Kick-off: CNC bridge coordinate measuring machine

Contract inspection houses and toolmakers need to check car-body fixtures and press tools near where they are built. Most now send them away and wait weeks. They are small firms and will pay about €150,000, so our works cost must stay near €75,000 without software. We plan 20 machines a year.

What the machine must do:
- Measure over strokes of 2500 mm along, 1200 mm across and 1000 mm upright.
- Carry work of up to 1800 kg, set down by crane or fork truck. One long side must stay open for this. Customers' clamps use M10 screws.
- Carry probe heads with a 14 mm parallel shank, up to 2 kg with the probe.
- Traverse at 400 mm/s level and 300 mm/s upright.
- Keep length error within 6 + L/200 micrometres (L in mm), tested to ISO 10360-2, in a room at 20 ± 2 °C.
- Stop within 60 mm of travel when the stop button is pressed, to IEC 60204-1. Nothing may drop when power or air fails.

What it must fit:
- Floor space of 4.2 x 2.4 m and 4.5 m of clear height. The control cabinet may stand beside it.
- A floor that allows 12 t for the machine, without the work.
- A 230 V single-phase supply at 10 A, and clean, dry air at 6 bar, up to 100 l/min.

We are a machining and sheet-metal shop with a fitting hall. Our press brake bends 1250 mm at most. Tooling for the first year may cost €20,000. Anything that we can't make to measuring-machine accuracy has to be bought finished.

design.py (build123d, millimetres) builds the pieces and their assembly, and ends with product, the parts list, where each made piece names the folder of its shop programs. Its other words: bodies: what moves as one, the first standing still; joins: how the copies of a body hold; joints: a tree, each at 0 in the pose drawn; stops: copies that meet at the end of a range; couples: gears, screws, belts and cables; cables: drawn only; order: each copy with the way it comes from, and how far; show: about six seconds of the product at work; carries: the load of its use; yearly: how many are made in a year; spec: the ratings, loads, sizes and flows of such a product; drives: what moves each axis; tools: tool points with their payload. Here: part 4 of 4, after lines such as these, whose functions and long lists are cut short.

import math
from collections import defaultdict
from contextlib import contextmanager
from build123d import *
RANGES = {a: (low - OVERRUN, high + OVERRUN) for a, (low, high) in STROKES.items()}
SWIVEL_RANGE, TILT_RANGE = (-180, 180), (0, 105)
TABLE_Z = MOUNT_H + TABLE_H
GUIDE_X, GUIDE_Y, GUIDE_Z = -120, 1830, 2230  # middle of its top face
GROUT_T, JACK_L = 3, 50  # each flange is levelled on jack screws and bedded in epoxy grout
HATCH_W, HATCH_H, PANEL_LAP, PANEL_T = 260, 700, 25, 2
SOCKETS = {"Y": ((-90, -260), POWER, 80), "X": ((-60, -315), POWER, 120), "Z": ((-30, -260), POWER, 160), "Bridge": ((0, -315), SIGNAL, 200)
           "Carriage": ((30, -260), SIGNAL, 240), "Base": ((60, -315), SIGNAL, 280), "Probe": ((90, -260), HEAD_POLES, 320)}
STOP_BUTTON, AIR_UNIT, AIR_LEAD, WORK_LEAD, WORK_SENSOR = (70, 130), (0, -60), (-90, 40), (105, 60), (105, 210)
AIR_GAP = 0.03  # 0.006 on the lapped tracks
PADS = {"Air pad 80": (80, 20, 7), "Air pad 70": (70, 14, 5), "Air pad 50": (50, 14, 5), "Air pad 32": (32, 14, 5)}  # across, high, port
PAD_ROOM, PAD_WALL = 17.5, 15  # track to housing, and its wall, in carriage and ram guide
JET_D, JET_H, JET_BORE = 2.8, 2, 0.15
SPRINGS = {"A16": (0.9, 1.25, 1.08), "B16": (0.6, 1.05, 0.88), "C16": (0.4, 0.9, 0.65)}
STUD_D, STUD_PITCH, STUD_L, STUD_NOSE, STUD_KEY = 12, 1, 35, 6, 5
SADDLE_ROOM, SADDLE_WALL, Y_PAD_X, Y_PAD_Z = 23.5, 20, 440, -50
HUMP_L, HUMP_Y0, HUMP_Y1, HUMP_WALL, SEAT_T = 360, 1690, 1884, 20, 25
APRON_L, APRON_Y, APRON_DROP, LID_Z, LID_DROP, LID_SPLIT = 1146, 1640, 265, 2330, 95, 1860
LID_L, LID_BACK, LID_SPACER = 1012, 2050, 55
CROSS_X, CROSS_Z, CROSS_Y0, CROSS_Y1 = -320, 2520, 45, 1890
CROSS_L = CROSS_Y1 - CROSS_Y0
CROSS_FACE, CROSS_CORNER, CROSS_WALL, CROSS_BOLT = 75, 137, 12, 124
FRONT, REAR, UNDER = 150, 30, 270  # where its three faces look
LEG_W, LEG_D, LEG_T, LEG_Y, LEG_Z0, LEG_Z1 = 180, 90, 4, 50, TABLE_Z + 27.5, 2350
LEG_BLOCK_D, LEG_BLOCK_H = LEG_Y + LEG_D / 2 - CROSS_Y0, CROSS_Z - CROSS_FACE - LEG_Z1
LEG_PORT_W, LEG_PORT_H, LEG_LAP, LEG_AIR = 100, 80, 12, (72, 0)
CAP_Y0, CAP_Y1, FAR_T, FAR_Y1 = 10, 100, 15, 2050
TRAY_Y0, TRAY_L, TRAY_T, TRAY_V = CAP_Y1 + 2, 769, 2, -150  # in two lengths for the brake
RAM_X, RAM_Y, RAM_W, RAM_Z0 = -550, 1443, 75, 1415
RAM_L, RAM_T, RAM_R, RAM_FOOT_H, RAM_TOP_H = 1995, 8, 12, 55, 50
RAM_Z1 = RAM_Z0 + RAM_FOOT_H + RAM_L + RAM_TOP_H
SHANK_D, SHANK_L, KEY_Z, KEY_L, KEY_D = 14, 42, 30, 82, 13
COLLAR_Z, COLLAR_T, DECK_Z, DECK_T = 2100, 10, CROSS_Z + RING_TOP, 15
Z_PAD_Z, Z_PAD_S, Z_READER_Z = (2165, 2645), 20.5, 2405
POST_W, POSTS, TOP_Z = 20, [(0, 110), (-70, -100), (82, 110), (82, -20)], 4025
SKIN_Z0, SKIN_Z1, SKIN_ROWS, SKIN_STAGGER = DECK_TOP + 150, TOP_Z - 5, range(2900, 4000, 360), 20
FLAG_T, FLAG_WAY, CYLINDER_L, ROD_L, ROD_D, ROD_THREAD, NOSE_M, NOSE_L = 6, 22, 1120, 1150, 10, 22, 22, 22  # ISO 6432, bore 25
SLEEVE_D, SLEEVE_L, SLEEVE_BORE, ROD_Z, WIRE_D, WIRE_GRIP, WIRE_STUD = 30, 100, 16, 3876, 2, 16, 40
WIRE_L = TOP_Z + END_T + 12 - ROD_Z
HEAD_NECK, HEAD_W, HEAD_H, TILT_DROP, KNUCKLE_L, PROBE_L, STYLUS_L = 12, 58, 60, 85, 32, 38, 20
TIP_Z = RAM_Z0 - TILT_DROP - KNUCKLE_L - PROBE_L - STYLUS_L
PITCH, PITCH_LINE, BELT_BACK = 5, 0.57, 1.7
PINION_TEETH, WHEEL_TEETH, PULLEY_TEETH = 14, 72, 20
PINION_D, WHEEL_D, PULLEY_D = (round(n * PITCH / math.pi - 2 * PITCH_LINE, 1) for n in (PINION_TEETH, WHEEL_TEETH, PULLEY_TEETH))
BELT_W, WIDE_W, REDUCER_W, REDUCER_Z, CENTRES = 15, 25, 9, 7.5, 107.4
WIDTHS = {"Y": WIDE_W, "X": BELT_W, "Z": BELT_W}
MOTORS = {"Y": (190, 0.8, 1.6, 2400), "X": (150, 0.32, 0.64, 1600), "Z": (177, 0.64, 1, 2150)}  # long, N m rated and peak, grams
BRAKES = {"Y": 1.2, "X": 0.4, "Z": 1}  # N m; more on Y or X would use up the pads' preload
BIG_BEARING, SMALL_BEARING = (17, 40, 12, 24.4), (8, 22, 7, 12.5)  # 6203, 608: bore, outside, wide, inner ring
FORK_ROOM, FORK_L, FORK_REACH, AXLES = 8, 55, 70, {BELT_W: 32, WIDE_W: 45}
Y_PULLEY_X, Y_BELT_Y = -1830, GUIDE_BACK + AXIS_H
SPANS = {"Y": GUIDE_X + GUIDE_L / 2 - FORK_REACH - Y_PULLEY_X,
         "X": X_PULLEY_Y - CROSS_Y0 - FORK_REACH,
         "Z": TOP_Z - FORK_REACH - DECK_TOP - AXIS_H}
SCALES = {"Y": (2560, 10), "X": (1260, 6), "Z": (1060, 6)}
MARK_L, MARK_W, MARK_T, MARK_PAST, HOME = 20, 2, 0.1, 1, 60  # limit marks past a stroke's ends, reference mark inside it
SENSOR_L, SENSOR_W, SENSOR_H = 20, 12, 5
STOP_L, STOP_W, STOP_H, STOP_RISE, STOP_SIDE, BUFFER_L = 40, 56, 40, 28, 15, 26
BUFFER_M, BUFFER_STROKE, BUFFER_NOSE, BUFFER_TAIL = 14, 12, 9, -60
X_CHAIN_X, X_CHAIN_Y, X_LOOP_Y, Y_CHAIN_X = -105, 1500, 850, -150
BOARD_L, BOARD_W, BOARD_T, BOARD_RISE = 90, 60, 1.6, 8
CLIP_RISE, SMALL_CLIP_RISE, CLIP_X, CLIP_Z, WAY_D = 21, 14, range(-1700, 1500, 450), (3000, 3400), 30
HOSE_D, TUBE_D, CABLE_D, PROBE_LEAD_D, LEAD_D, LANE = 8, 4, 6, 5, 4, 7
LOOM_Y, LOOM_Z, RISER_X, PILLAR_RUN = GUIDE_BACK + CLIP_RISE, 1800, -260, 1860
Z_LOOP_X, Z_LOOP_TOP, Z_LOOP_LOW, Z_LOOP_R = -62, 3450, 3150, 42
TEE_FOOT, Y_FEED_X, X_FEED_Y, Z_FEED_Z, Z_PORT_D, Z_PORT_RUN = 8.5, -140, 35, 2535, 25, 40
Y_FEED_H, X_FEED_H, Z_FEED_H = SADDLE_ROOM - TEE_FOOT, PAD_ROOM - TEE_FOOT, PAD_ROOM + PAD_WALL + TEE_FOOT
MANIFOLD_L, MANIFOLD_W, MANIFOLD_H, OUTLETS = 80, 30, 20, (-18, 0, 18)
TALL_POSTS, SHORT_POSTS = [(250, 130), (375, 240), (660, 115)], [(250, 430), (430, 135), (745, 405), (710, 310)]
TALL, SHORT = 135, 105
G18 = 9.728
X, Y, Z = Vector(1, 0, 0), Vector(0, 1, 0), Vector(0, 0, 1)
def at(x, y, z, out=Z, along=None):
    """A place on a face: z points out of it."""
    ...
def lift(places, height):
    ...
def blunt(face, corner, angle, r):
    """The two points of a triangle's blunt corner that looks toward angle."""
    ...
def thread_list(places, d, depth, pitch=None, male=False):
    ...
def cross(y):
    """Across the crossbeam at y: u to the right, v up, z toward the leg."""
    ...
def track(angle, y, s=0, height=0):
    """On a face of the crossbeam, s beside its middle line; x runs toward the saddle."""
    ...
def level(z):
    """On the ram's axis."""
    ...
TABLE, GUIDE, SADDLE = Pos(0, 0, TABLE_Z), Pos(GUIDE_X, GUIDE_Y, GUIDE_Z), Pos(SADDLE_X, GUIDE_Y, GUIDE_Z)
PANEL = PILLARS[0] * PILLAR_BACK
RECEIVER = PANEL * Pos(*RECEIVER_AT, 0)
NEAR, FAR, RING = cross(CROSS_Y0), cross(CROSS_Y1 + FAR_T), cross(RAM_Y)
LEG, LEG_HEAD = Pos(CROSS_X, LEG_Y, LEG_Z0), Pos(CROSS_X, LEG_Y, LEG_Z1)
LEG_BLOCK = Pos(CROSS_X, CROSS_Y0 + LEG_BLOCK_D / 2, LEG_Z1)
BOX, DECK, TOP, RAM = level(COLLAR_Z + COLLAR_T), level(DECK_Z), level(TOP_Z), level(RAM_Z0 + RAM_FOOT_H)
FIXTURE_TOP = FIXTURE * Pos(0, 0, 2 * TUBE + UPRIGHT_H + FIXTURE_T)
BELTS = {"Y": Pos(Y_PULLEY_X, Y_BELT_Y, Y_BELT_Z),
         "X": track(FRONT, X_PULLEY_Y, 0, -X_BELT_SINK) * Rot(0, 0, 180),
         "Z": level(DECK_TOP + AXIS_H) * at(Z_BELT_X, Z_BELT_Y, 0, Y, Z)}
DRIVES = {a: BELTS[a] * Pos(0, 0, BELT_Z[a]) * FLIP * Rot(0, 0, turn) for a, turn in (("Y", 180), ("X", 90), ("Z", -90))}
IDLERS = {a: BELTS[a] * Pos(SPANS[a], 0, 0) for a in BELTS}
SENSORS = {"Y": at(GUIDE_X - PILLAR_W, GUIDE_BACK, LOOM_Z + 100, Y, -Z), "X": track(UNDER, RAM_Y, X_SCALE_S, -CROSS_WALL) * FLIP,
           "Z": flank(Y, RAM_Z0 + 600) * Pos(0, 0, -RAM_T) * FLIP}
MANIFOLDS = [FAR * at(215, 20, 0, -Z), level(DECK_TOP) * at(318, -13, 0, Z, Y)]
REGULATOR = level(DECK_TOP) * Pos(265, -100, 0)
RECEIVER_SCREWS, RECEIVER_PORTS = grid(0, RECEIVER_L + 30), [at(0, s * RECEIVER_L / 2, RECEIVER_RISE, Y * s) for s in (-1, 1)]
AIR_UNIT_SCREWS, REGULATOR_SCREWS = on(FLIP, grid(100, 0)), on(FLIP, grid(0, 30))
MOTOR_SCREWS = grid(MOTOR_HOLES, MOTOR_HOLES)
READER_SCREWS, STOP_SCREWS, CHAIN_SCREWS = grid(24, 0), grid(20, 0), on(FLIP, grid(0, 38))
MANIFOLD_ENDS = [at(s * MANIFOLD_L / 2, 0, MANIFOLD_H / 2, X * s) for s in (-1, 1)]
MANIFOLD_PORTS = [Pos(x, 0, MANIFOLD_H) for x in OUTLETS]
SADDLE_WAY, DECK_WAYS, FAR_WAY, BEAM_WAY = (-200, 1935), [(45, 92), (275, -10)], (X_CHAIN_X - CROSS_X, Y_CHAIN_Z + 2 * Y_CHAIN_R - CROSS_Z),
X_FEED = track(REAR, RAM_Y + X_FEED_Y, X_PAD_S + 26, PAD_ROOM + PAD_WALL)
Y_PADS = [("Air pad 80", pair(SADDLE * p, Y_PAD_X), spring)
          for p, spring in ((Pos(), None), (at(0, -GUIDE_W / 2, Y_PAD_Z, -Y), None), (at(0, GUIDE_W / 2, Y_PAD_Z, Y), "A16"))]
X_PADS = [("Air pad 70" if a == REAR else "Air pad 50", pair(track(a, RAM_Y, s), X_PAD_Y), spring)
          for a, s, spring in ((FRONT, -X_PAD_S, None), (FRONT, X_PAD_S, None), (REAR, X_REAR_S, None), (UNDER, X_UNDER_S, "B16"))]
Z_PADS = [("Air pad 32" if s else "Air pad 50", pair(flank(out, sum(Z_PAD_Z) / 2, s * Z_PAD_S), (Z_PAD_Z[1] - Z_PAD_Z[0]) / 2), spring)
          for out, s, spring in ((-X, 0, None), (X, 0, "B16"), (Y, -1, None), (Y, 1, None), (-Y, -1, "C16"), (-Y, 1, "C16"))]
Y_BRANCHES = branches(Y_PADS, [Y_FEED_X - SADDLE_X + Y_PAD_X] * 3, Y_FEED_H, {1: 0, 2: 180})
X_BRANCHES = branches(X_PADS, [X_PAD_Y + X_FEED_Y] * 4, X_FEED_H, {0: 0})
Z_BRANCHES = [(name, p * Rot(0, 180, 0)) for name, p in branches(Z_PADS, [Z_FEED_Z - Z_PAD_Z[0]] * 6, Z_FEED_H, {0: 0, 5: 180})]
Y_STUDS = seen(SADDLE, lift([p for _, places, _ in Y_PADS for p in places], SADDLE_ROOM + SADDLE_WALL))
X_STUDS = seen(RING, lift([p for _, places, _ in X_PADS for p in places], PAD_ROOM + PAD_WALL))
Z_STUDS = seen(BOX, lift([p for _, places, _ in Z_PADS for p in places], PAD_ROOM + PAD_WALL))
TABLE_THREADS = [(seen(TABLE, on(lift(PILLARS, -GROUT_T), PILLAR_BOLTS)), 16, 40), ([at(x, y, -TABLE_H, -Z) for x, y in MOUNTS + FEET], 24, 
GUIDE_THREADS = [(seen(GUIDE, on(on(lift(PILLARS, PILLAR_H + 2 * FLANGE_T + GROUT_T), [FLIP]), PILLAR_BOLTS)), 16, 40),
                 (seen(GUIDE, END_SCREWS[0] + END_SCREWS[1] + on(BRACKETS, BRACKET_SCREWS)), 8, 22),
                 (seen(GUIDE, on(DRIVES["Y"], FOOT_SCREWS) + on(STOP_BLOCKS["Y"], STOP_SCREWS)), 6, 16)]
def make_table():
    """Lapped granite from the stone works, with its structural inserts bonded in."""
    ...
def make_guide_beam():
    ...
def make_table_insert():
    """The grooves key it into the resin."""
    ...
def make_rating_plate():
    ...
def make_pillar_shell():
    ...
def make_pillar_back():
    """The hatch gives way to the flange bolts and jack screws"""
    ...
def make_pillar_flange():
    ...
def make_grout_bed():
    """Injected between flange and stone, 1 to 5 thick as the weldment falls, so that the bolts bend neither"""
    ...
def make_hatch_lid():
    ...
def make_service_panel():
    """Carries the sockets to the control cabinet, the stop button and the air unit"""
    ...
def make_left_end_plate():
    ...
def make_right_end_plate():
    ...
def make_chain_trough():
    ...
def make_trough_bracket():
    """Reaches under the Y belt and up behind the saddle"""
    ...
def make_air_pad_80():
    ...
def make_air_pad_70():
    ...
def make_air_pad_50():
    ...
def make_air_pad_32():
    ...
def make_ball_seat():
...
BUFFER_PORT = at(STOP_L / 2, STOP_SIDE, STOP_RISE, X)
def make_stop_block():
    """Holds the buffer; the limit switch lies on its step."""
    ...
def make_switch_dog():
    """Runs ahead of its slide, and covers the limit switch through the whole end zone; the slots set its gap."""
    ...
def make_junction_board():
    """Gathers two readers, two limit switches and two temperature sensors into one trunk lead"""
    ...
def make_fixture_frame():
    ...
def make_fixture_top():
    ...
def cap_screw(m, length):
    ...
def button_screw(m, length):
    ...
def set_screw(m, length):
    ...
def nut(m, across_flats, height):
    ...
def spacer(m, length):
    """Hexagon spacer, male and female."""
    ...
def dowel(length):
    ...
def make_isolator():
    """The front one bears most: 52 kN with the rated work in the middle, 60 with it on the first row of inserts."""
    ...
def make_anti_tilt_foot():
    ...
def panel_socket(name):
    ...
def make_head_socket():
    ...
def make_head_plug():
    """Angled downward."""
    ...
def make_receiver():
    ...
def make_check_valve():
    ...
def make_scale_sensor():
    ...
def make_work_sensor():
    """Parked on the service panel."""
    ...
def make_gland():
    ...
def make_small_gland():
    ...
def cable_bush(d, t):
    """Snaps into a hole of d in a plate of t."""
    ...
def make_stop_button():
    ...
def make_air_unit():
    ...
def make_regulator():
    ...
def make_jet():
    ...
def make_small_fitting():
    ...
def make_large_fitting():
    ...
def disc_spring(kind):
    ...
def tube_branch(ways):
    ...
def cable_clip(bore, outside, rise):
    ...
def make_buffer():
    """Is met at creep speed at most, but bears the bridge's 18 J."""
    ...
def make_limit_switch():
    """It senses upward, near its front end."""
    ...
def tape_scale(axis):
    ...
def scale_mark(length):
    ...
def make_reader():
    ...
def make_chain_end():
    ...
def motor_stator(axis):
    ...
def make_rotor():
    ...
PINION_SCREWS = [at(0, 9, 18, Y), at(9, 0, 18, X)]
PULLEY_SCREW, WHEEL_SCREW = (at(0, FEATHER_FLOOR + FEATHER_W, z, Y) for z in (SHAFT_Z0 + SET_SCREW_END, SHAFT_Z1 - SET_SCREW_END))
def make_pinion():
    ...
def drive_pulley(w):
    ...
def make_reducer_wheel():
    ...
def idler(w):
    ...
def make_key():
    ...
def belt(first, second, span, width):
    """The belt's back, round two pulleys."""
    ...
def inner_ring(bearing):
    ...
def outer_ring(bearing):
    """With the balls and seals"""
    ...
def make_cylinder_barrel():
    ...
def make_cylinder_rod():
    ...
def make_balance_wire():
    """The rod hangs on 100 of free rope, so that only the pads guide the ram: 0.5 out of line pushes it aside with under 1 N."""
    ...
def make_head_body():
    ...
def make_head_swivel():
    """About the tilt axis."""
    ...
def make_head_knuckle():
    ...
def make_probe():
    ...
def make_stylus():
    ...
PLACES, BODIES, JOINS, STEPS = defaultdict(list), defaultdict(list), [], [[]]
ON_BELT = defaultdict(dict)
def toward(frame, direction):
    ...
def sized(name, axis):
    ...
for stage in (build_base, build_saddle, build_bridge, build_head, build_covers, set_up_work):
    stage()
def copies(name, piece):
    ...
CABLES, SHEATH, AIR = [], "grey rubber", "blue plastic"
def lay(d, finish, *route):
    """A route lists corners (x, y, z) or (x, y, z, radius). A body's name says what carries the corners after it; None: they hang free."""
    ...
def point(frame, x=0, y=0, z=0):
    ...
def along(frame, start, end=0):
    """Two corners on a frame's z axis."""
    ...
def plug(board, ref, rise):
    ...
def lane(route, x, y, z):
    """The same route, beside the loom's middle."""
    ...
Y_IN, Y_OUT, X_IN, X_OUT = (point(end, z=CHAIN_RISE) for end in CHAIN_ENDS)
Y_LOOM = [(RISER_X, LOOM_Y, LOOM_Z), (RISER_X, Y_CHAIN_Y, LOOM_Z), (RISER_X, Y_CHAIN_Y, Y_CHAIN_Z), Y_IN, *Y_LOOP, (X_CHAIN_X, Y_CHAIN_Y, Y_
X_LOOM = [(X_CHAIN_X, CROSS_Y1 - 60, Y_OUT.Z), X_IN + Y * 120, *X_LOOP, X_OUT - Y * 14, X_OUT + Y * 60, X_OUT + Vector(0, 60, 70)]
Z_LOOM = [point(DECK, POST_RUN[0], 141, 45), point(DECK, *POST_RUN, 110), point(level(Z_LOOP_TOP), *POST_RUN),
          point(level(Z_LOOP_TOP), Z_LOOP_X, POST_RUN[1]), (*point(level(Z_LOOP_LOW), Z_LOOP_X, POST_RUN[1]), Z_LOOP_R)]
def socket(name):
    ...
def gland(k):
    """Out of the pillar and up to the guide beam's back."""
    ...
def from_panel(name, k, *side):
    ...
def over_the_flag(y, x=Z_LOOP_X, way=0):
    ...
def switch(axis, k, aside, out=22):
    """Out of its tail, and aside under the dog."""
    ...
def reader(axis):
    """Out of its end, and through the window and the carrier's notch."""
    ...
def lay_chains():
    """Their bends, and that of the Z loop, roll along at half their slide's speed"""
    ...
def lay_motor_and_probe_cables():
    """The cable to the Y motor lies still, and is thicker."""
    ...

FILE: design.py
def lay_signal_leads():
    for ref in ("J1", "J2"):
        lay(LEAD_D, SHEATH, "frame", *socket("Base"), *plug(0, ref, 50))
    lay(LEAD_D, SHEATH, "frame", *socket("Base"), *along(PANEL * Pos(*STOP_BUTTON, PANEL_T), -65, -40))
    lay(LEAD_D, SHEATH, "frame", *along(PANEL * Pos(*AIR_UNIT, PANEL_T) * Pos(45, 55, 0), 50, 85), *along(PANEL * Pos(*AIR_LEAD, 0), 87, -50), *plug(0, "J7", 30))
    lay(LEAD_D, SHEATH, "frame", *plug(0, "J7", 60)[::-1], *socket("Base")[::-1])  # that lead's two cores for the air valve
    for board, trunk in ((1, [*from_panel("Bridge", 1, -1, 0, 1), (X_CHAIN_X - LANE, FAR_Y1 - 40, Y_OUT.Z + LANE)]),
                         (2, [*from_panel("Carriage", 1, 0, -1, 1), *lane(X_LOOM, 0, -1, 1), point(DECK, 325, 113, 61)])):
        lay(CABLE_D, SHEATH, *trunk, *plug(board, "J2", 85))
        lay(LEAD_D, SHEATH, ("bridge", "carriage")[board - 1], *plug(board, "J2", 20)[::-1], *plug(board, "J1", 20))  # its 24 V cores
    for k, ref in enumerate(("J5", "J6")):
        tail = switch("Y", k, -Z * 60, 45)[::-1]  # between motor and end plate
        x, _, z = tail[0]
        round_guard = [(x, LOOM_Y, LOOM_Z - LANE), (x, Y_BELT_Y + 48, LOOM_Z + 100), (x, Y_BELT_Y + 48, z)]
        lay(LEAD_D, SHEATH, "frame", *plug(0, ref, 40)[::-1], *lane(gland(2)[:2], k - 0.5, 0, 0.5), *lane(gland(2)[2:], 2 * k - 1, 0, -1), *round_guard, *tail)
    x, y = SADDLE_WAY[0] + 10, SADDLE_WAY[1] - 12
    (start, front, _), over, beside = reader("Y")[-1], LID_Z - 30, CROSS_X + HUMP_L / 2 + 25
    lay(LEAD_D, SHEATH, "bridge", *reader("Y"), (start, front, over), (beside, front, over), (beside, y, over), (x, y, over), (x, y + 12, CROSS_Z + 100), *plug(1, "J3", 30))
    down_the_slope = -toward(track(REAR, 0), Y)
    near, far = switch("X", 0, down_the_slope * 80), switch("X", 1, down_the_slope * 80)
    in_tray = [(X_CHAIN_X + 30, y, X_IN.Z - 12) for y in (TRAY_Y0 + 60, HUMP_Y0)]
    lay(LEAD_D, SHEATH, "bridge", *near, (X_CHAIN_X + 30, near[-1].Y, X_IN.Z), *in_tray, *along(FAR * Pos(FAR_WAY[0] + LANE, FAR_WAY[1] - LANE, 0), 60, -85), *plug(1, "J6", 65))
    lay(LEAD_D, SHEATH, "bridge", *far, (X_CHAIN_X - 40, far[-1].Y, CROSS_Z - 40), *along(FAR * Pos(FAR_WAY[0] - LANE, FAR_WAY[1] + LANE, 0), 60, -85), *plug(1, "J5", 65))
    _, y, z = reader("X")[-1]
    round_carriage = [point(cross(y), u, v) for u, v in ((172, z - CROSS_Z), (172, -20), (70, 130))]
    lay(LEAD_D, SHEATH, "carriage", *reader("X"), *round_carriage, *along(DECK * Pos(*DECK_WAYS[1], 0) * Pos(-LANE, 0, 0), -20, 100), *plug(2, "J3", 68))
    way = DECK * Pos(*DECK_WAYS[0], 0) * Pos(-LANE, 3, 0)
    lay(LEAD_D, SHEATH, "carriage", *reader("Z"), *along(way, -200, 90), point(DECK, 110, 80, 90), *plug(2, "J4", 50))
    lay(LEAD_D, SHEATH, "carriage", *along(REGULATOR * Pos(0, -31, 0), 45, 105), *plug(2, "J7", 88))
    for k, ref in enumerate(("J5", "J6")):
        tail = switch("Z", k, X * 40)
        down = [point(level(z), 45, POSTS[0][1]) for z in (tail[-1].Z - 40, SKIN_Z0 + 30)] + [point(DECK, 45, 88, 125)]
        lay(LEAD_D, SHEATH, "carriage", *tail, *down * k, *plug(2, ref, 75 + 10 * k))


def lay_temperature_leads():
    start, end = along(SENSORS["Y"] * at(SENSOR_L / 2, 0, SENSOR_H / 2, X), 0, 30)
    lay(LEAD_D, SHEATH, "frame", *plug(0, "J8", 50)[::-1], *lane(gland(1)[:2], 0.6, 0, -0.4), *lane(gland(1)[2:], 1, 1, 1),
        (end.X, LOOM_Y + LANE, LOOM_Z + LANE), end, start)
    # The work sensor's lead is a coiled cord that stretches over the table
    lay(LEAD_D, SHEATH, "frame", *along(PANEL * Pos(*WORK_SENSOR, PANEL_T), 20, 60), *along(PANEL * Pos(*WORK_LEAD, PANEL_T), 60, -85), *plug(0, "J9", 65))
    start, end = along(SENSORS["X"] * at(SENSOR_L / 2, 0, SENSOR_H / 2, X), 0, 60)
    lay(LEAD_D, SHEATH, "bridge", start, end, *along(FAR * Pos(BEAM_WAY[0], BEAM_WAY[1] + LEAD_D, 0), 80, -70), *plug(1, "J8", 55))
    start, end = along(SENSORS["Z"] * at(SENSOR_L / 2, 0, SENSOR_H / 2, X), 0, 30)
    lay(LEAD_D, SHEATH, "carriage", *plug(2, "J8", 40)[::-1], point(DECK, 200, 141, 50), *lane(Z_LOOM, 0.75, 0, 0.75),
        *over_the_flag(0, Z_LOOP_X + 0.75 * LANE, -FLAG_WAY), point(level(end.Z + 100), -FLAG_WAY), end, start)


def lay_air_lines():
    """Each pad has a tube from a tee or cross in its feed. A feed is drawn in one length through its crosses"""
    def outlet(k, n, rise):
        return along(MANIFOLDS[k] * MANIFOLD_PORTS[n], 4, rise)

    def hose_end(k, n):
        return along(MANIFOLDS[k] * MANIFOLD_ENDS[n], 47, 5)

    lay(HOSE_D, AIR, "frame", *along(PANEL * Pos(*AIR_UNIT, PANEL_T) * at(-85, 0, 30, -X), 0, 30), *along(RECEIVER * RECEIVER_PORTS[0], 85, 21))
    start, end = along(RECEIVER * RECEIVER_PORTS[1], 5, 60)
    lay(HOSE_D, AIR, "frame", start, end, (end.X, LOOM_Y, LOOM_Z), *Y_LOOM, (X_CHAIN_X, FAR_Y1 - 20, Y_OUT.Z),
        (hose_end(0, 0)[0].X, FAR_Y1 - 70, Y_OUT.Z), *hose_end(0, 0))
    start, end = hose_end(0, 1)[::-1]
    lay(HOSE_D, AIR, "bridge", start, end, (end.X, FAR_Y1 - 65, end.Z - 60), (X_CHAIN_X, FAR_Y1 - 65, Y_OUT.Z), *X_LOOM, point(DECK, 318, 120, 54), *hose_end(1, 1))
    lay(HOSE_D, AIR, "carriage", *hose_end(1, 0)[::-1], point(REGULATOR, 21, 0, MANIFOLD_H / 2))
    start, end = along(REGULATOR * at(-21, 0, 22, -X), 0, 25)
    lay(TUBE_D, AIR, "carriage", start, end, (end.X, RAM_Y + 141, end.Z), *lane(Z_LOOM, -0.75, 0, -0.75),
        *over_the_flag(-FLAG_WAY, Z_LOOP_X - 0.75 * LANE), point(level(RAM_Z1 - SLEEVE_L - 8), 0, -FLAG_WAY))
    for body, pairs, tees in (("bridge", Y_PADS, Y_BRANCHES), ("carriage", X_PADS, X_BRANCHES), ("carriage", Z_PADS, Z_BRANCHES)):
        for (kind, places, _), (_, tee) in zip(pairs, tees):
            d, _, port = PADS[kind]
            for pad in places:
                start, way = point(pad, d / 2 + 4, 0, port + AIR_GAP), toward(pad, X)
                if pairs is Z_PADS:  # slanting out through its port
                    rise = [point(tee, z=Z_FEED_H - port - 1) - way * (Z_PORT_RUN + 17), tee.position - way * (Z_PORT_RUN - 15)]
                else:
                    rise = [start + way * 12, tee.position - way * 14]
                lay(TUBE_D, AIR, body, start, *rise, tee.position - way * 5)
    over = GUIDE_Z + Y_FEED_H
    for n, (_, tee) in enumerate(Y_BRANCHES[1:]):
        down, (x, y, z) = (SADDLE_WAY[0] + 3, SADDLE_WAY[1] + 10 * n - 5), tee.position
        across = [] if n else [(x, GUIDE_Y + 50, over)]
        lay(TUBE_D, AIR, "bridge", *outlet(0, n, 40), (*down, LID_Z + 60), (*down, over), *across, (x, y, over), (x, y, z))
    pad_z = TABLE_Z + AIR_GAP + PADS["Air pad 80"][2] - LEG_Z0
    lay(TUBE_D, AIR, "bridge", *outlet(0, 2, 50), *along(FAR * Pos(*BEAM_WAY, 0), -40, CROSS_L - 200), *along(LEG_BLOCK, LEG_BLOCK_H + 30, -60),
        point(LEG, *LEG_AIR, 200), point(LEG, *LEG_AIR, pad_z), point(LEG, 44, 0, pad_z))
    ring_y = X_FEED.position.Y
    ring = [point(cross(ring_y), u, v) for a in (330, 210) for u, v, _ in blunt(CROSS_FACE + X_FEED_H, CROSS_CORNER + 6, a, 0)[::-1]]
    lay(TUBE_D, AIR, "carriage", *outlet(1, 0, 35), *along(DECK * Pos(*DECK_WAYS[1], 0), 70, -18), *along(X_FEED, 25, X_FEED_H - PAD_ROOM - PAD_WALL),
        *ring, X_BRANCHES[0][1].position)
    half, ring = RAM_W / 2 + Z_FEED_H, level(Z_FEED_Z)
    x, y = DECK_WAYS[0]
    for n, way, drop, corners in ((1, (x + LANE, y), [(half + 6, half, 85), (half, 40, 35)], [(half, 40), (half, -half), (-Z_PAD_S, -half)]),
                                  (2, (x, y - LANE), [(55, half, 60)], [(55, half), (-half, half), (-half, 0)])):
        start, end = outlet(1, n, 85 + 15 * n)
        lay(TUBE_D, AIR, "carriage", start, end, point(level(end.Z), 130, way[1]), point(level(end.Z), *way), point(DECK, *way, -25),
            *(point(ring, *c) for c in drop + corners))


for stage in (lay_chains, lay_motor_and_probe_cables, lay_signal_leads, lay_temperature_leads, lay_air_lines):
    stage()


if __name__ == "__main__":
    assembly = Compound(children=[
        *copies("Table", make_table()),  # Table
        *copies("Isolator", make_isolator()),  # Isolator
        *copies("Anti tilt foot", make_anti_tilt_foot()),  # Anti tilt foot
        *copies("Table insert", make_table_insert()),  # Table insert
        *copies("Rating plate", make_rating_plate()),  # Rating plate
        *copies("Pillar shell", make_pillar_shell()),  # Pillar shell
        *copies("Pillar back", make_pillar_back()),  # Pillar back
        *copies("Pillar flange", make_pillar_flange()),  # Pillar flange
        *copies("Grout bed", make_grout_bed()),  # Grout bed
        *copies("Guide beam", make_guide_beam()),  # Guide beam
        *copies("Service panel", make_service_panel()),  # Service panel
        *copies("Y socket", panel_socket("Y")),  # Y socket
        *copies("X socket", panel_socket("X")),  # X socket
        *copies("Z socket", panel_socket("Z")),  # Z socket
        *copies("Bridge socket", panel_socket("Bridge")),  # Bridge socket
        *copies("Carriage socket", panel_socket("Carriage")),  # Carriage socket
        *copies("Base socket", panel_socket("Base")),  # Base socket
        *copies("Probe socket", panel_socket("Probe")),  # Probe socket
        *copies("Lock nut M25", nut(25, 32, 5)),  # Lock nut M25
        *copies("Small gland", make_small_gland()),  # Small gland
        *copies("Gland nut M12", nut(12, 15, 4)),  # Gland nut M12
        *copies("Cable bush", cable_bush(9, FLAG_T)),  # Cable bush
        *copies("Large bush", cable_bush(WAY_D, DECK_T)),  # Large bush
        *copies("Cable clip", cable_clip(27, 32, CLIP_RISE)),  # Cable clip
        *copies("Small clip", cable_clip(16, 19, SMALL_CLIP_RISE)),  # Small clip
        *copies("Tube tee", tube_branch([X, -X, Y])),  # Tube tee
        *copies("Tube cross", tube_branch([X, -X, Y, -Y])),  # Tube cross
        *copies("Drive guard", make_drive_guard()),  # Drive guard
        *copies("Idler guard", make_idler_guard()),  # Idler guard
        *copies("Lock nut M14", nut(BUFFER_M, 17, 6)),  # Lock nut M14
        *copies("Nut M3", nut(3, 5.5, 2.4)),  # Nut M3
        *copies("Gland", make_gland()),  # Gland
        *copies("Stop button", make_stop_button()),  # Stop button
        *copies("Lock nut M22", nut(22, 27, 7)),  # Lock nut M22
        *copies("Air unit", make_air_unit()),  # Air unit
        *copies("Receiver", make_receiver()),  # Receiver
        *copies("Check valve", make_check_valve()),  # Check valve
        *copies("Scale sensor", make_scale_sensor()),  # Scale sensor
        *copies("Work sensor", make_work_sensor()),  # Work sensor
        *copies("Spacer M3x8", spacer(3, BOARD_RISE)),  # Spacer M3x8
        *copies("Junction board", make_junction_board()),  # Junction board
        *copies("Hatch lid", make_hatch_lid()),  # Hatch lid
        *copies("Left end plate", make_left_end_plate()),  # Left end plate
        *copies("Right end plate", make_right_end_plate()),  # Right end plate
        *copies("Y scale", tape_scale("Y")),  # Y scale
        *copies("Limit mark", scale_mark(MARK_L)),  # Limit mark
        *copies("Reference mark", scale_mark(MARK_L / 4)),  # Reference mark
        *copies("Drive housing", make_drive_housing()),  # Drive housing
        *copies("Bearing 6203 outer", outer_ring(BIG_BEARING)),  # Bearing 6203 outer
        *copies("Bearing 6203 inner", inner_ring(BIG_BEARING)),  # Bearing 6203 inner
        *copies("Bearing spacer", make_bearing_spacer()),  # Bearing spacer
        *copies("Bearing retainer", make_bearing_retainer()),  # Bearing retainer
        *copies("Drive shaft", make_drive_shaft()),  # Drive shaft
        *copies("Key", make_key()),  # Key
        *copies("Drive pulley", drive_pulley(BELT_W)),  # Drive pulley
        *copies("Wide drive pulley", drive_pulley(WIDE_W)),  # Wide drive pulley
        *copies("Reducer wheel", make_reducer_wheel()),  # Reducer wheel
        *copies("Y motor", motor_stator("Y")),  # Y motor
        *copies("Y rotor", make_rotor()),  # Y rotor
        *copies("Pinion", make_pinion()),  # Pinion
        *copies("Reducer belt", belt(WHEEL_D, PINION_D, CENTRES, REDUCER_W)),  # Reducer belt
        *copies("Stop block", make_stop_block()),  # Stop block
        *copies("Buffer", make_buffer()),  # Buffer
        *copies("Limit switch", make_limit_switch()),  # Limit switch
        *copies("Switch dog", make_switch_dog()),  # Switch dog
        *copies("Lock nut M12", nut(12, 18, 6)),  # Lock nut M12
        *copies("Saddle", make_saddle()),  # Saddle
        *copies("Reader", make_reader()),  # Reader
        *copies("Reader carrier", make_reader_carrier()),  # Reader carrier
        *copies("Reader packer", make_reader_packer()),  # Reader packer
        *copies("Spacer M5x55", spacer(5, LID_SPACER)),  # Spacer M5x55
        *copies("Dowel", dowel(AXLES[BELT_W])),  # Dowel
        *copies("Long dowel", dowel(AXLES[WIDE_W])),  # Long dowel
        *copies("Jet", make_jet()),  # Jet
        *copies("Air pad 80", make_air_pad_80()),  # Air pad 80
        *copies("Small fitting", make_small_fitting()),  # Small fitting
        *copies("Ball seat", make_ball_seat()),  # Ball seat
        *copies("Ball stud", make_ball_stud()),  # Ball stud
        *copies("Disc spring A16", disc_spring("A16")),  # Disc spring A16
        *copies("Disc spring B16", disc_spring("B16")),  # Disc spring B16
        *copies("Disc spring C16", disc_spring("C16")),  # Disc spring C16
        *copies("Tensioner fork", make_tensioner_fork()),  # Tensioner fork
        *copies("Wide tensioner fork", make_wide_tensioner_fork()),  # Wide tensioner fork
        *copies("Idler", idler(BELT_W)),  # Idler
        *copies("Wide idler", idler(WIDE_W)),  # Wide idler
        *copies("Bearing 608 outer", outer_ring(SMALL_BEARING)),  # Bearing 608 outer
        *copies("Bearing 608 inner", inner_ring(SMALL_BEARING)),  # Bearing 608 inner
        *copies("Idler spacer", make_idler_spacer()),  # Idler spacer
        *copies("Wide idler spacer", make_wide_idler_spacer()),  # Wide idler spacer
        *copies("Belt clamp", make_belt_clamp()),  # Belt clamp
        *copies("Clamp lid", make_clamp_lid()),  # Clamp lid
        *copies("Wide belt clamp", make_wide_belt_clamp()),  # Wide belt clamp
        *copies("Wide clamp lid", make_wide_clamp_lid()),  # Wide clamp lid
        *copies("Belt link", make_belt_link()),  # Belt link
        *copies("Y belt", belt(PULLEY_D, PULLEY_D, SPANS["Y"], WIDE_W)),  # Y belt
        *copies("Saddle apron", make_saddle_apron()),  # Saddle apron
        *copies("Saddle rear cover", make_saddle_rear_cover()),  # Saddle rear cover
        *copies("Trough bracket", make_trough_bracket()),  # Trough bracket
        *copies("Chain trough", make_chain_trough()),  # Chain trough
        *copies("Chain end", make_chain_end()),  # Chain end
        *copies("Leg", make_leg()),  # Leg
        *copies("Leg foot", make_leg_foot()),  # Leg foot
        *copies("Leg head", make_leg_head()),  # Leg head
        *copies("Leg lid", make_leg_lid()),  # Leg lid
        *copies("Leg block", make_leg_block()),  # Leg block
        *copies("Crossbeam", make_crossbeam()),  # Crossbeam
        *copies("X scale", tape_scale("X")),  # X scale
        *copies("Seat plate", make_seat_plate()),  # Seat plate
        *copies("Belt blade", make_belt_blade()),  # Belt blade
        *copies("X belt", belt(PULLEY_D, PULLEY_D, SPANS["X"], BELT_W)),  # X belt
        *copies("Long strip", make_long_strip()),  # Long strip
        *copies("Short strip", make_short_strip()),  # Short strip
        *copies("Carriage", make_carriage()),  # Carriage
        *copies("Air pad 50", make_air_pad_50()),  # Air pad 50
        *copies("Air pad 70", make_air_pad_70()),  # Air pad 70
        *copies("Near end plate", make_near_end_plate()),  # Near end plate
        *copies("Far end plate", make_far_end_plate()),  # Far end plate
        *copies("X motor", motor_stator("X")),  # X motor
        *copies("X rotor", make_rotor()),  # X rotor
        *copies("Chain arm", make_chain_arm()),  # Chain arm
        *copies("Manifold", make_manifold()),  # Manifold
        *copies("Large fitting", make_large_fitting()),  # Large fitting
        *copies("Ram guide", make_ram_guide()),  # Ram guide
        *copies("Deck", make_deck()),  # Deck
        *copies("Stop post", make_stop_post()),  # Stop post
        *copies("Tower post", make_tower_post()),  # Tower post
        *copies("Tower front", make_tower_front()),  # Tower front
        *copies("Tower back", make_tower_back()),  # Tower back
        *copies("Regulator", make_regulator()),  # Regulator
        *copies("Ram", make_ram()),  # Ram
        *copies("Ram foot", make_ram_foot()),  # Ram foot
        *copies("Ram top", make_ram_top()),  # Ram top
        *copies("Z scale", tape_scale("Z")),  # Z scale
        *copies("Cylinder barrel", make_cylinder_barrel()),  # Cylinder barrel
        *copies("Cylinder rod", make_cylinder_rod()),  # Cylinder rod
        *copies("Cylinder sleeve", make_cylinder_sleeve()),  # Cylinder sleeve
        *copies("Balance wire", make_balance_wire()),  # Balance wire
        *copies("Ram flag", make_ram_flag()),  # Ram flag
        *copies("Nut M8", nut(8, 13, 6.8)),  # Nut M8
        *copies("Air pad 32", make_air_pad_32()),  # Air pad 32
        *copies("Ram collar", make_ram_collar()),  # Ram collar
        *copies("Tower top", make_tower_top()),  # Tower top
        *copies("Z motor", motor_stator("Z")),  # Z motor
        *copies("Z rotor", make_rotor()),  # Z rotor
        *copies("Z belt", belt(PULLEY_D, PULLEY_D, SPANS["Z"], BELT_W)),  # Z belt
        *copies("Head body", make_head_body()),  # Head body
        *copies("Head swivel", make_head_swivel()),  # Head swivel
        *copies("Head knuckle", make_head_knuckle()),  # Head knuckle
        *copies("Head clamp screw", make_head_clamp_screw()),  # Head clamp screw
        *copies("Head socket", make_head_socket()),  # Head socket
        *copies("Head plug", make_head_plug()),  # Head plug
        *copies("Probe", make_probe()),  # Probe
        *copies("Stylus", make_stylus()),  # Stylus
        *copies("Carriage chin", make_carriage_chin()),  # Carriage chin
        *copies("Carriage cover", make_carriage_cover()),  # Carriage cover
        *copies("Carriage shoulder", make_carriage_shoulder()),  # Carriage shoulder
        *copies("Carriage side", make_carriage_side()),  # Carriage side
        *copies("Hood", make_hood()),  # Hood
        *copies("Hood back", make_hood_back()),  # Hood back
        *copies("Hood lug", make_hood_lug()),  # Hood lug
        *copies("Tray hanger", make_tray_hanger()),  # Tray hanger
        *copies("Near tray", make_near_tray()),  # Near tray
        *copies("Far tray", make_far_tray()),  # Far tray
        *copies("Near cap rim", make_near_cap_rim()),  # Near cap rim
        *copies("Near cap face", make_near_cap_face()),  # Near cap face
        *copies("Far cap rim", make_far_cap_rim()),  # Far cap rim
        *copies("Far cap face", make_far_cap_face()),  # Far cap face
        *copies("Fixture frame", make_fixture_frame()),  # Fixture frame
        *copies("Fixture top", make_fixture_top()),  # Fixture top
        *copies("Button screw M3x6", button_screw(3, 6)),  # Button screw M3x6
        *copies("Button screw M3x8", button_screw(3, 8)),  # Button screw M3x8
        *copies("Button screw M4x6", button_screw(4, 6)),  # Button screw M4x6
        *copies("Button screw M4x10", button_screw(4, 10)),  # Button screw M4x10
        *copies("Button screw M4x12", button_screw(4, 12)),  # Button screw M4x12
        *copies("Button screw M4x16", button_screw(4, 16)),  # Button screw M4x16
        *copies("Button screw M4x20", button_screw(4, 20)),  # Button screw M4x20
        *copies("Button screw M5x8", button_screw(5, 8)),  # Button screw M5x8
        *copies("Button screw M5x10", button_screw(5, 10)),  # Button screw M5x10
        *copies("Button screw M6x16", button_screw(6, 16)),  # Button screw M6x16
        *copies("Button screw M6x20", button_screw(6, 20)),  # Button screw M6x20
        *copies("Button screw M8x30", button_screw(8, 30)),  # Button screw M8x30
        *copies("Cap screw M10x45", cap_screw(10, 45)),  # Cap screw M10x45
        *copies("Cap screw M16x70", cap_screw(16, 70)),  # Cap screw M16x70
        *copies("Cap screw M3x12", cap_screw(3, 12)),  # Cap screw M3x12
        *copies("Cap screw M3x35", cap_screw(3, 35)),  # Cap screw M3x35
        *copies("Cap screw M3x45", cap_screw(3, 45)),  # Cap screw M3x45
        *copies("Cap screw M4x25", cap_screw(4, 25)),  # Cap screw M4x25
        *copies("Cap screw M4x30", cap_screw(4, 30)),  # Cap screw M4x30
        *copies("Cap screw M5x20", cap_screw(5, 20)),  # Cap screw M5x20
        *copies("Cap screw M5x30", cap_screw(5, 30)),  # Cap screw M5x30
        *copies("Cap screw M5x45", cap_screw(5, 45)),  # Cap screw M5x45
        *copies("Cap screw M5x50", cap_screw(5, 50)),  # Cap screw M5x50
        *copies("Cap screw M5x70", cap_screw(5, 70)),  # Cap screw M5x70
        *copies("Cap screw M6x20", cap_screw(6, 20)),  # Cap screw M6x20
        *copies("Cap screw M6x25", cap_screw(6, 25)),  # Cap screw M6x25
        *copies("Cap screw M6x30", cap_screw(6, 30)),  # Cap screw M6x30
        *copies("Cap screw M8x20", cap_screw(8, 20)),  # Cap screw M8x20
        *copies("Cap screw M8x25", cap_screw(8, 25)),  # Cap screw M8x25
        *copies("Cap screw M8x30", cap_screw(8, 30)),  # Cap screw M8x30
        *copies("Set screw M4x5", set_screw(4, 5)),  # Set screw M4x5
        *copies("Set screw M4x12", set_screw(4, 12)),  # Set screw M4x12
        *copies("Set screw M5x5", set_screw(5, 5)),  # Set screw M5x5
        *copies("Set screw M5x8", set_screw(5, 8)),  # Set screw M5x8
        *copies("Set screw M6x30", set_screw(6, 30)),  # Set screw M6x30
        *copies("Set screw M10x50", set_screw(10, JACK_L)),  # Set screw M10x50
    ])

# ================================================================ product
ALU, PROFILE, SHEET_ALU, CAST_ALU = "aluminium 6061-T6", "aluminium 6063-T6", "aluminium 5052-H32", "aluminium A356"
STEEL, SHEET_STEEL, STAINLESS, SHAFT_STEEL = "mild steel S235", "steel DC01", "stainless steel 303", "alloy steel 42CrMo4"
WHITE, ORANGE, BLACK, DARK = "#f2f2f0 paint", "#ff6a00 paint", "#151716 anodised", "#1c1f1c paint"
MADE = [
    (STEEL, WHITE, ["Pillar shell", "Pillar back"]),
    (STEEL, ORANGE, ["Pillar flange"]),
    (STEEL, DARK, ["Trough bracket"]),
    (SHEET_STEEL, WHITE, ["Service panel", "Hatch lid"]),
    (SHEET_STEEL, "zinc steel", ["Switch dog"]),
    (SHEET_ALU, WHITE, ["Saddle apron", "Saddle rear cover", "Near tray", "Far tray", "Carriage cover", "Carriage side", "Carriage shoulder",
                        "Carriage chin", "Hood", "Hood back", "Leg lid"]),
    (SHEET_ALU, ORANGE, ["Near cap face", "Near cap rim", "Far cap face", "Far cap rim"]),
    (SHEET_ALU, "aluminium", ["Rating plate", "Reader packer", "Tower front", "Tower back"]),
    (CAST_ALU, WHITE, ["Saddle", "Carriage"]),
    (PROFILE, BLACK, ["Crossbeam", "Ram", "Chain trough"]),
    (PROFILE, WHITE, ["Leg", "Long strip", "Short strip"]),
    (ALU, ORANGE, ["Left end plate", "Right end plate", "Near end plate", "Far end plate"]),
    (ALU, WHITE, ["Seat plate", "Ram collar", "Tray hanger", "Chain arm", "Leg foot", "Leg head", "Hood lug"]),
    (ALU, BLACK, ["Ram foot", "Ram top", *PADS]),
    (ALU, "aluminium", ["Leg block", "Ram guide", "Deck", "Tower post", "Stop post", "Tower top", "Ram flag", "Manifold",
                        "Drive housing", "Tensioner fork", "Wide tensioner fork", "Belt clamp", "Wide belt clamp", "Clamp lid", "Wide clamp lid",
                        "Belt link", "Belt blade", "Stop block", "Reader carrier", "Cylinder sleeve"]),
    (STAINLESS, "stainless steel", ["Table insert", "Bearing spacer", "Idler spacer", "Wide idler spacer"]),
    ("stainless steel 304", "stainless steel", ["Bearing retainer"]),
    (SHAFT_STEEL, "blackened steel", ["Ball stud", "Drive shaft", "Head clamp screw"]),
    ("phosphor bronze", "bronze", ["Ball seat"]),
    ("PA12", "black plastic", ["Drive guard", "Idler guard"]),
    ("FR4", "green plastic", ["Junction board"]),
]
STANDARDS = {"Cap": "ISO4762", "Button": "ISO7380", "Set": "ISO4026"}
MOTOR_NAMES = {a: f"DC servo motor NEMA 23, 48 V {round(torque * 314, -1):.0f} W, {torque} N m at 3000 rpm, with encoder"
               + f" and spring-applied brake 24 V {BRAKES[a]} N m" for a, (_, torque, _, _) in MOTORS.items()}
HEAD = "indexing probe head, PH10 type, a 12 V gear motor on each of its two axes, 0.45 N m"
CYLINDER = "low-friction air cylinder ISO 6432, 25 x 1050"
RATIO, LEAD = WHEEL_TEETH / PINION_TEETH, PULLEY_TEETH * PITCH


def bought(name, material, finish, grams, threads=()):
    return {"bought": name, "material": material, "finish": finish, "grams": grams, **({"threads": threads} if threads else {})}


def male(d, z0, z1, pitch=None):
    return thread_list([Pos(0, 0, z0)], d, z0 - z1, pitch, True)


PIECES = {name: {"folder": name.lower().replace(" ", "_"), "material": material, "finish": finish} for material, finish, names in MADE for name in names}
for name, threads in {"Saddle": thread_list(Y_STUDS, STUD_D, SADDLE_WALL), "Carriage": thread_list(X_STUDS, STUD_D, PAD_WALL),
                      "Ram guide": thread_list(Z_STUDS, STUD_D, PAD_WALL), "Leg foot": thread_list([Pos()], STUD_D, SADDLE_WALL),
                      "Stop block": thread_list([BUFFER_PORT], BUFFER_M, STOP_L),
                      "Cylinder sleeve": male(NOSE_M, NOSE_L, 4) + thread_list([at(0, 0, -SLEEVE_L, -Z)], NOSE_M, NOSE_L + 3),
                      "Ball stud": male(STUD_D, STUD_L, STUD_NOSE + 1), "Head clamp screw": male(6, 14, 0),
                      "Ram foot": thread_list([at(RAM_W / 2 - 16, 0, KEY_Z - RAM_FOOT_H, X)], 6, 15)}.items():
    PIECES[name]["threads"] = threads
PIECES |= {name: {"bought": f"{STANDARDS[name.split()[0]]} {name.split()[-1]}"} for name in PLACES if " screw M" in name}
PIECES |= {f"Bearing {n} {ring}": {"bought": f"BEARING {n}"} for n in (6203, 608) for ring in ("inner", "outer")}
PIECES |= {f"Disc spring {kind}": bought(f"disc spring DIN 2093 {kind}, 16 x 8.2 x {t}, free height {free}", "spring steel", "blackened steel", t)
           for kind, (t, free, _) in SPRINGS.items()}

for a, (*_, grams) in MOTORS.items():
    PIECES[f"{a} motor"] = bought(MOTOR_NAMES[a], "steel", "black paint", grams - 300, thread_list(MOTOR_SCREWS, 4, 10))
    PIECES[f"{a} rotor"] = bought(MOTOR_NAMES[a], "steel", "steel", 300)
    PIECES[f"{a} belt"] = bought(f"toothed belt HTD 5M-{WIDTHS[a]}, polyurethane with steel cords, {2 * SPANS[a] + LEAD:.0f} long", "rubber", "black rubber",
                                 round(SPANS[a] * WIDTHS[a] * 0.008))
    PIECES[f"{a} scale"] = bought(f"self-adhesive gold tape scale, 20 um pitch, {SCALES[a][0]} long", "steel", "gold", round(math.prod(SCALES[a]) * 0.0016))
for a, pulley_grams, idler_grams in (("Y", 45, 22), ("X", 40, 16)):
    kind = f"HTD 20-5M-{WIDTHS[a]} with two flanges"
    PIECES[sized("Drive pulley", a)] = bought(f"timing pulley {kind}, bore 12 H7 with keyway", "aluminium", "aluminium", pulley_grams,
                                              thread_list(lift([PULLEY_SCREW], 5.5), 5, 5.5))
    PIECES[sized("Idler", a)] = bought(f"toothed return pulley {kind}, bored for two 608", "aluminium", "aluminium", idler_grams)
for name, (_, poles, angle) in SOCKETS.items():
    PIECES[f"{name} socket"] = bought(f"circular panel socket, {poles}, coding key at {angle} degrees", "brass", "nickel", 70, male(25, 0, -14, 1.5))
PIECES |= {
    "Table": bought("granite surface plate 2900 x 2050 x 500, DIN 876 grade 00", "granite", "#2e302f granite", 8_620_000,
                    [t for holes in TABLE_THREADS for t in thread_list(*holes)]),
    "Guide beam": bought("granite straight beam 3730 x 220 x 520, lapped on three faces", "granite", "#0c0e0c granite", 1_237_000,
                         [t for holes in GUIDE_THREADS for t in thread_list(*holes)]),
    "Isolator": bought("levelling vibration isolator 250, M24, 80 kN", "steel", "black paint", 21000, male(24, 0, 50)),
    "Anti tilt foot": bought("levelling foot 120, M24, with lock nut", "steel", "zinc steel", 2200, male(24, 0, 50)),
    "Grout bed": bought("mineral-filled epoxy grout for machine beds", "epoxy", "grey plastic", 430),
    "Head socket": bought("keyed panel socket M12, 17 poles", "brass", "nickel", 14, male(STUD_D, 0, -7) + male(STUD_D, 14, 5)),
    "Head plug": bought("keyed angled plug M12, 17 poles, on the probe head's lead", "PA6", "black plastic", 15, thread_list([Pos(0, 0, 14)], STUD_D, 8)),
    "Receiver": bought("air receiver 2 l, 16 bar, G1/8", "stainless steel 304", "stainless steel", 1700, thread_list(RECEIVER_PORTS, G18, 9)),
    "Check valve": bought("non-return valve G1/8 for 8 mm tube", "brass", "nickel", 22, male(G18, 0, -7)),
    "Scale sensor": bought("self-adhesive digital temperature sensor, 0.1 K, one-wire, 5 V", "aluminium", "black paint", 3),
    "Work sensor": bought("digital temperature sensor with magnet foot, 0.1 K, one-wire, 5 V", "steel", "black paint", 45),
    "Limit mark": bought("stick-on optical limit mark for tape scale", "PET", "gold", 0.01),
    "Reference mark": bought("stick-on optical reference mark for tape scale", "PET", "gold", 0.01),
    "Gland": bought("cable gland M25 with a three-hole seal", "PA6", "black plastic", 20, male(25, 0, -10, 1.5)),
    "Small gland": bought("cable gland M12", "PA6", "black plastic", 5, male(12, 0, -8, 1.5)),
    "Gland nut M12": bought("lock nut M12 x 1.5", "brass", "nickel", 3, thread_list([Pos(0, 0, 4)], 12, 4, 1.5)),
    "Large bush": bought("snap-in cable bush for a 30 mm hole", "PA6", "black plastic", 3),
    "Cable clip": bought("self-adhesive cable clip for bundles to 27 mm", "PA6", "black plastic", 6),
    "Small clip": bought("self-adhesive cable clip for bundles to 16 mm", "PA6", "black plastic", 3),
    "Tube tee": bought("miniature push-in tee for 4 mm tube, on a self-adhesive foot", "PA6", "black plastic", 2),
    "Tube cross": bought("miniature push-in cross for 4 mm tube, on a self-adhesive foot", "PA6", "black plastic", 3),
    "Cable bush": bought("snap-in cable bush for a 9 mm hole", "PA6", "black plastic", 0.4),
    "Stop button": bought("emergency stop button 22 mm, two break contacts, 24 V", "PA6", "red plastic", 60, male(22, 0, -14, 1.5)),
    "Lock nut M25": bought("lock nut M25 x 1.5", "brass", "nickel", 14, thread_list([Pos(0, 0, 5)], 25, 5, 1.5)),
    "Lock nut M22": bought("lock nut M22 x 1.5", "steel", "zinc steel", 14, thread_list([Pos(0, 0, 7)], 22, 7, 1.5)),
    "Lock nut M12": {"bought": "ISO4035 M12x1"},
    "Nut M3": {"bought": "ISO4032 M3"},
    "Nut M8": {"bought": "ISO4032 M8"},
    "Dowel": {"bought": "ISO2338 8x32"},
    "Long dowel": {"bought": "ISO2338 8x45"},
    "Key": bought("parallel key DIN 6885 A 4 x 4 x 18", "steel C45", "steel", 2),
    "Spacer M3x8": bought("hexagon spacer M3 x 8, male and female", "brass", "nickel", 2, male(3, 0, -6) + thread_list([Pos(0, 0, BOARD_RISE)], 3, 6)),
    "Spacer M5x55": bought("hexagon spacer M5 x 55, male and female", "steel", "zinc steel", 24, male(5, 0, -8) + thread_list([Pos(0, 0, LID_SPACER)], 5, 10)),
    "Air unit": bought("air service unit G1/4: filter regulator, 0.01 um filter, 24 V solenoid valve, pressure switch", "aluminium", "grey paint", 1100,
                       thread_list(AIR_UNIT_SCREWS, 5, 10)),
    "Regulator": bought("precision air regulator 0.1 to 8 bar with pressure switch 24 V", "aluminium", "grey paint", 220, thread_list(REGULATOR_SCREWS, 4, 12)),
    "Jet": bought(f"sapphire orifice {JET_BORE} in a brass sleeve", "brass", "brass", 0.1),
    "Small fitting": bought("push-in fitting M5 for 4 mm tube", "brass", "nickel", 3, male(5, 0, -4)),
    "Large fitting": bought("push-in fitting G1/8 for 8 mm tube", "brass", "nickel", 14, male(G18, 0, -7)),
    "Buffer": bought("hydraulic shock absorber M14 x 1.5, stroke 12, 31 J", "steel", "blackened steel", 70, male(BUFFER_M, BUFFER_NOSE, BUFFER_TAIL)),
    "Lock nut M14": bought("lock nut M14 x 1.5", "steel", "zinc steel", 4.5, thread_list([Pos(0, 0, 6)], BUFFER_M, 6)),
    "Limit switch": bought("flat inductive proximity switch, 4 mm on steel, PNP break, 24 V", "PA6", "black plastic", 5),
    "Reader": bought("optical scale read head with reference and limit outputs, 0.5 um, RS-422, 5 V", "zinc", "black paint", 45, thread_list(READER_SCREWS, 3, 10)),
    "Chain end": bought("end bracket for energy chain 26 high", "PA6", "black plastic", 20, thread_list(CHAIN_SCREWS, 4, 12)),
    "Pinion": bought("flanged timing pulley HTD 14-5M-09, bore 8", "steel", "steel", 35, thread_list(PINION_SCREWS, 4, 5.5)),
    "Reducer wheel": bought("timing pulley HTD 72-5M-09, bore 12 H7 with keyway", "aluminium", "aluminium", 365, thread_list(lift([WHEEL_SCREW], 12.5), 5, 12.5)),
    "Reducer belt": bought("toothed belt HTD 450-5M-09", "rubber", "black rubber", 16),
    "Cylinder barrel": bought(CYLINDER, "stainless steel 304", "stainless steel", 700, male(NOSE_M, 0, NOSE_L)),
    "Cylinder rod": bought(CYLINDER, "stainless steel 304", "chrome", 730, male(ROD_D, 0, -ROD_THREAD, 1.25)),
    "Balance wire": bought("steel wire rope 2 mm, 2.3 kN, with swaged ends: socket M10 x 1.25 and stud M8 x 40", "stainless steel 304", "stainless steel", 38,
                           male(8, WIRE_L, WIRE_L - WIRE_STUD) + thread_list([Pos()], ROD_D, WIRE_GRIP, 1.25)),
    "Head body": bought(HEAD, "aluminium", "black paint", 420),
    "Head swivel": bought(HEAD, "aluminium", "black paint", 160),
    "Head knuckle": bought(HEAD, "aluminium", "black paint", 65, thread_list([at(0, 0, -KNUCKLE_L, -Z)], 8, 8)),
    "Probe": bought("touch-trigger probe, TP20 type, M8", "stainless steel 304", "stainless steel", 22, male(8, 0, 6) + thread_list([at(0, 0, -PROBE_L, -Z)], 2, 5)),
    "Stylus": bought("stylus M2 x 20 with 4 mm ruby ball", "stainless steel 304", "stainless steel", 1, male(2, 0, 3)),
    "Fixture frame": bought("checking fixture on castors", "steel", DARK, 22000) | {"prop": True},
    "Fixture top": bought("checking fixture on castors", "steel", "#555955 paint", 45000) | {"prop": True},
}

# Slides: carrier, slide, direction, the piece that meets the buffers, speed.
SLIDES = {"Y": ("frame", "bridge", X, "Saddle-1", 400), "X": ("bridge", "carriage", Y, "Carriage-1", 400), "Z": ("carriage", "ram", Z, "Ram flag-1", 300)}
JOINTS, COUPLES, ENDS, SERVOS = [], [], [], []
for k, (a, (carrier, slide, way, striker, speed)) in enumerate(SLIDES.items(), 1):
    travel, pulley = RANGES[a], ON_BELT[a]["pulley"]
    JOINTS.append({"name": a, "type": "slide", "on": carrier, "moves": slide, "at": {"Y": SADDLE, "X": RING, "Z": BOX}[a].position, "axis": way, "range": travel})
    for part, frame in (("shaft", DRIVES[a]), ("rotor", DRIVES[a] * Pos(CENTRES, 0, 0)), ("idler", IDLERS[a])):
        JOINTS.append({"name": f"{a} {part}", "type": "hinge", "on": carrier, "moves": f"{a} {part}", "at": frame.position, "axis": toward(BELTS[a], Z)})
    COUPLES += [{"follows": f"{a} shaft", "drive": a, "ratio": -360 / LEAD * round(way.dot(toward(BELTS[a], X))),
                 "between": [pulley, ON_BELT[a]["clamp"]], "belt": f"{a} belt-1"},
                {"follows": f"{a} rotor", "drive": f"{a} shaft", "ratio": RATIO, "between": [f"Pinion-{k}", f"Reducer wheel-{k}"], "belt": f"Reducer belt-{k}"},
                {"follows": f"{a} idler", "drive": f"{a} shaft", "ratio": 1, "between": [ON_BELT[a]["idler"], pulley], "belt": f"{a} belt-1"}]
    ENDS += [{"joint": a, "at": end, "between": [striker, f"Buffer-{2 * k - 1 + i}"]} for i, end in enumerate(travel)]
    # Ten teeth in mesh bear 830 N on the Y belt and 500 N on the others; the amplifiers stop at 476, 190 and 297 N.
    rated, peak = (round(torque * RATIO * 0.92 * 2000 * math.pi / LEAD) for torque in MOTORS[a][1:3])
    SERVOS.append({"joint": a, "by": [f"{a} motor-1", f"{a} rotor-1"], "rated": rated, "peak": peak, "speed": speed, "brake": True})


def touch(spot):
    """Over a post of the fixture, down until the stylus touches it, and up again."""
    tip = (FIXTURE_TOP * Pos(*spot, TALL + 2)).position - Vector(RAM_X, RAM_Y, TIP_Z)
    return [{"move": {"Y": tip.X, "X": tip.Y}, "seconds": 1.2}, {"move": {"Z": tip.Z}, "seconds": 0.6}, {"move": {"Z": 0}, "seconds": 0.5}]


product = {
    "name": "Half-gantry coordinate measuring machine 25.12.10",
    "yearly": 20,
    "pieces": PIECES,
    "bodies": BODIES,
    "joins": JOINS,
    "joints": JOINTS + [
        {"name": "swivel", "type": "hinge", "on": "ram", "moves": "swivel", "at": [RAM_X, RAM_Y, RAM_Z0 - HEAD_H], "axis": Z, "range": SWIVEL_RANGE},
        {"name": "tilt", "type": "hinge", "on": "swivel", "moves": "knuckle", "at": [RAM_X, RAM_Y, RAM_Z0 - TILT_DROP], "axis": Y, "range": TILT_RANGE}],
    "stops": ENDS,
    "couples": COUPLES,
    # The head has no brakes: it locks in three-point seats, every 7.5 degrees
    "drives": SERVOS + [
        {"joint": "swivel", "by": ["Head body-1", "Head swivel-1"], "rated": 0.45, "peak": 0.45, "speed": 45, "brake": True},
        {"joint": "tilt", "by": ["Head swivel-1", "Head knuckle-1"], "rated": 0.45, "peak": 0.45, "speed": 45, "brake": True}],
    # Besides the head and probe that are drawn: a probe extension, and what a 2 kg scanning head would add.
    "tools": [{"on": "Stylus-1", "at": [RAM_X, RAM_Y, TIP_Z], "payload_kg": 0.1}, {"on": "Ram foot-1", "at": [RAM_X, RAM_Y, RAM_Z0], "payload_kg": 1.3}],
    # All rails come fused from the control cabinet (230 V, 1.5 kVA) through the seven sockets of the service panel; no mains is on the machine.
    #   48 V, 13 A rated, 25 A peak: three servo amplifiers. Y motor 6 A on 1.5 mm2, X motor 2.5 A and Z motor 4.7 A on 0.75 mm2, and 12, 5
    #     and 7.4 A for a second. Each has its own socket and hybrid cable, which also holds its encoder's pairs and its brake's pair.
    #     Speed is closed on the encoder and position on the scale; their difference damps the belt's stretch (about 6 Hz on Y).
    #   24 V, 2 A: three brakes of up to 0.4 A and two contactors from the safety relay's delayed outputs; air valve 0.1 A and stop button by the base socket; six
    #     limit switches and two pressure switches, fused on the junction boards, by the base, bridge and carriage sockets.
    #   5 V, 1 A: three scale readers to the counters, by the bridge and carriage boards (the base board's reader plugs are spare); three encoders;
    #     a temperature sensor at each scale and one on the work, by which the controller corrects all lengths to 20 C.
    #   12 V, 1 A: the head's two motors from the head controller, and the probe's contact to its interface, by the probe socket.
    #   Stop, category 1 of IEC 60204-1: the stop button (in series with that of the joystick box) and the pressure switches open the safety relay.
    #     Its instant outputs make the amplifiers brake all axes at 2 m/s2: 40 mm and 0.2 s from top speed, with 436 N on Y and 148 N on X.
    #     After 0.3 s the contactors cut the 48 V, and the three brakes fall in. Each brake's 24 V also passes its amplifier's ready contact:
    #     if the mains or an amplifier fails, the brake falls in at once and stops Y in 53 mm and X in 54, by calculation. Air stays on.
    #   Ends: from 45 before the buffer a dog covers the limit switch, and the amplifier brakes outward motion to 50 mm/s, which takes 39 mm.
    #     At the scale's limit mark, 2 before the buffer, the reader blocks that direction. Inward motion stays free, and neither drops the relay.
    #     To home, an axis creeps out to the limit switch and back in over its scale's reference mark.
    #   Air at 5.5 bar, 30 l/min for the pads and up to 20 for the balance: air unit, check valve, receiver, Y chain, bridge manifold, X chain,
    #     carriage manifold, balance regulator. The supply's switch trips at 5 bar; the receiver then stays over 4 bar for 2.4 s.
    #     The balance lifts the ram's 152 N at 3.7 bar, and 166 N with the full payload at 4 bar.
    "cables": CABLES,
    "order": STEPS[0],
    "show": [*touch(TALL_POSTS[1]), *touch(TALL_POSTS[2]),
             {"move": {"Y": 800, "X": -1000, "Z": 330, "tilt": 90, "swivel": 90}, "seconds": 2},
             {"move": {"Y": -500, "X": -300, "Z": 100, "swivel": -90}, "seconds": 3.5},
             {"move": {"Y": 0, "X": 0, "Z": 0, "tilt": 0, "swivel": 0}, "seconds": 2}],
    "carries": [{"on": ["Table-1"], "newtons": 18000}],
    "spec": {"grams": 10_600_000, "volts": 48, "watts": 550,
             "flows": [{"of": "air", "bar": 5.5, "in": point(m * MANIFOLD_ENDS[0]), "out": point(m * MANIFOLD_ENDS[1]), "bore": 5} for m in MANIFOLDS]},
}
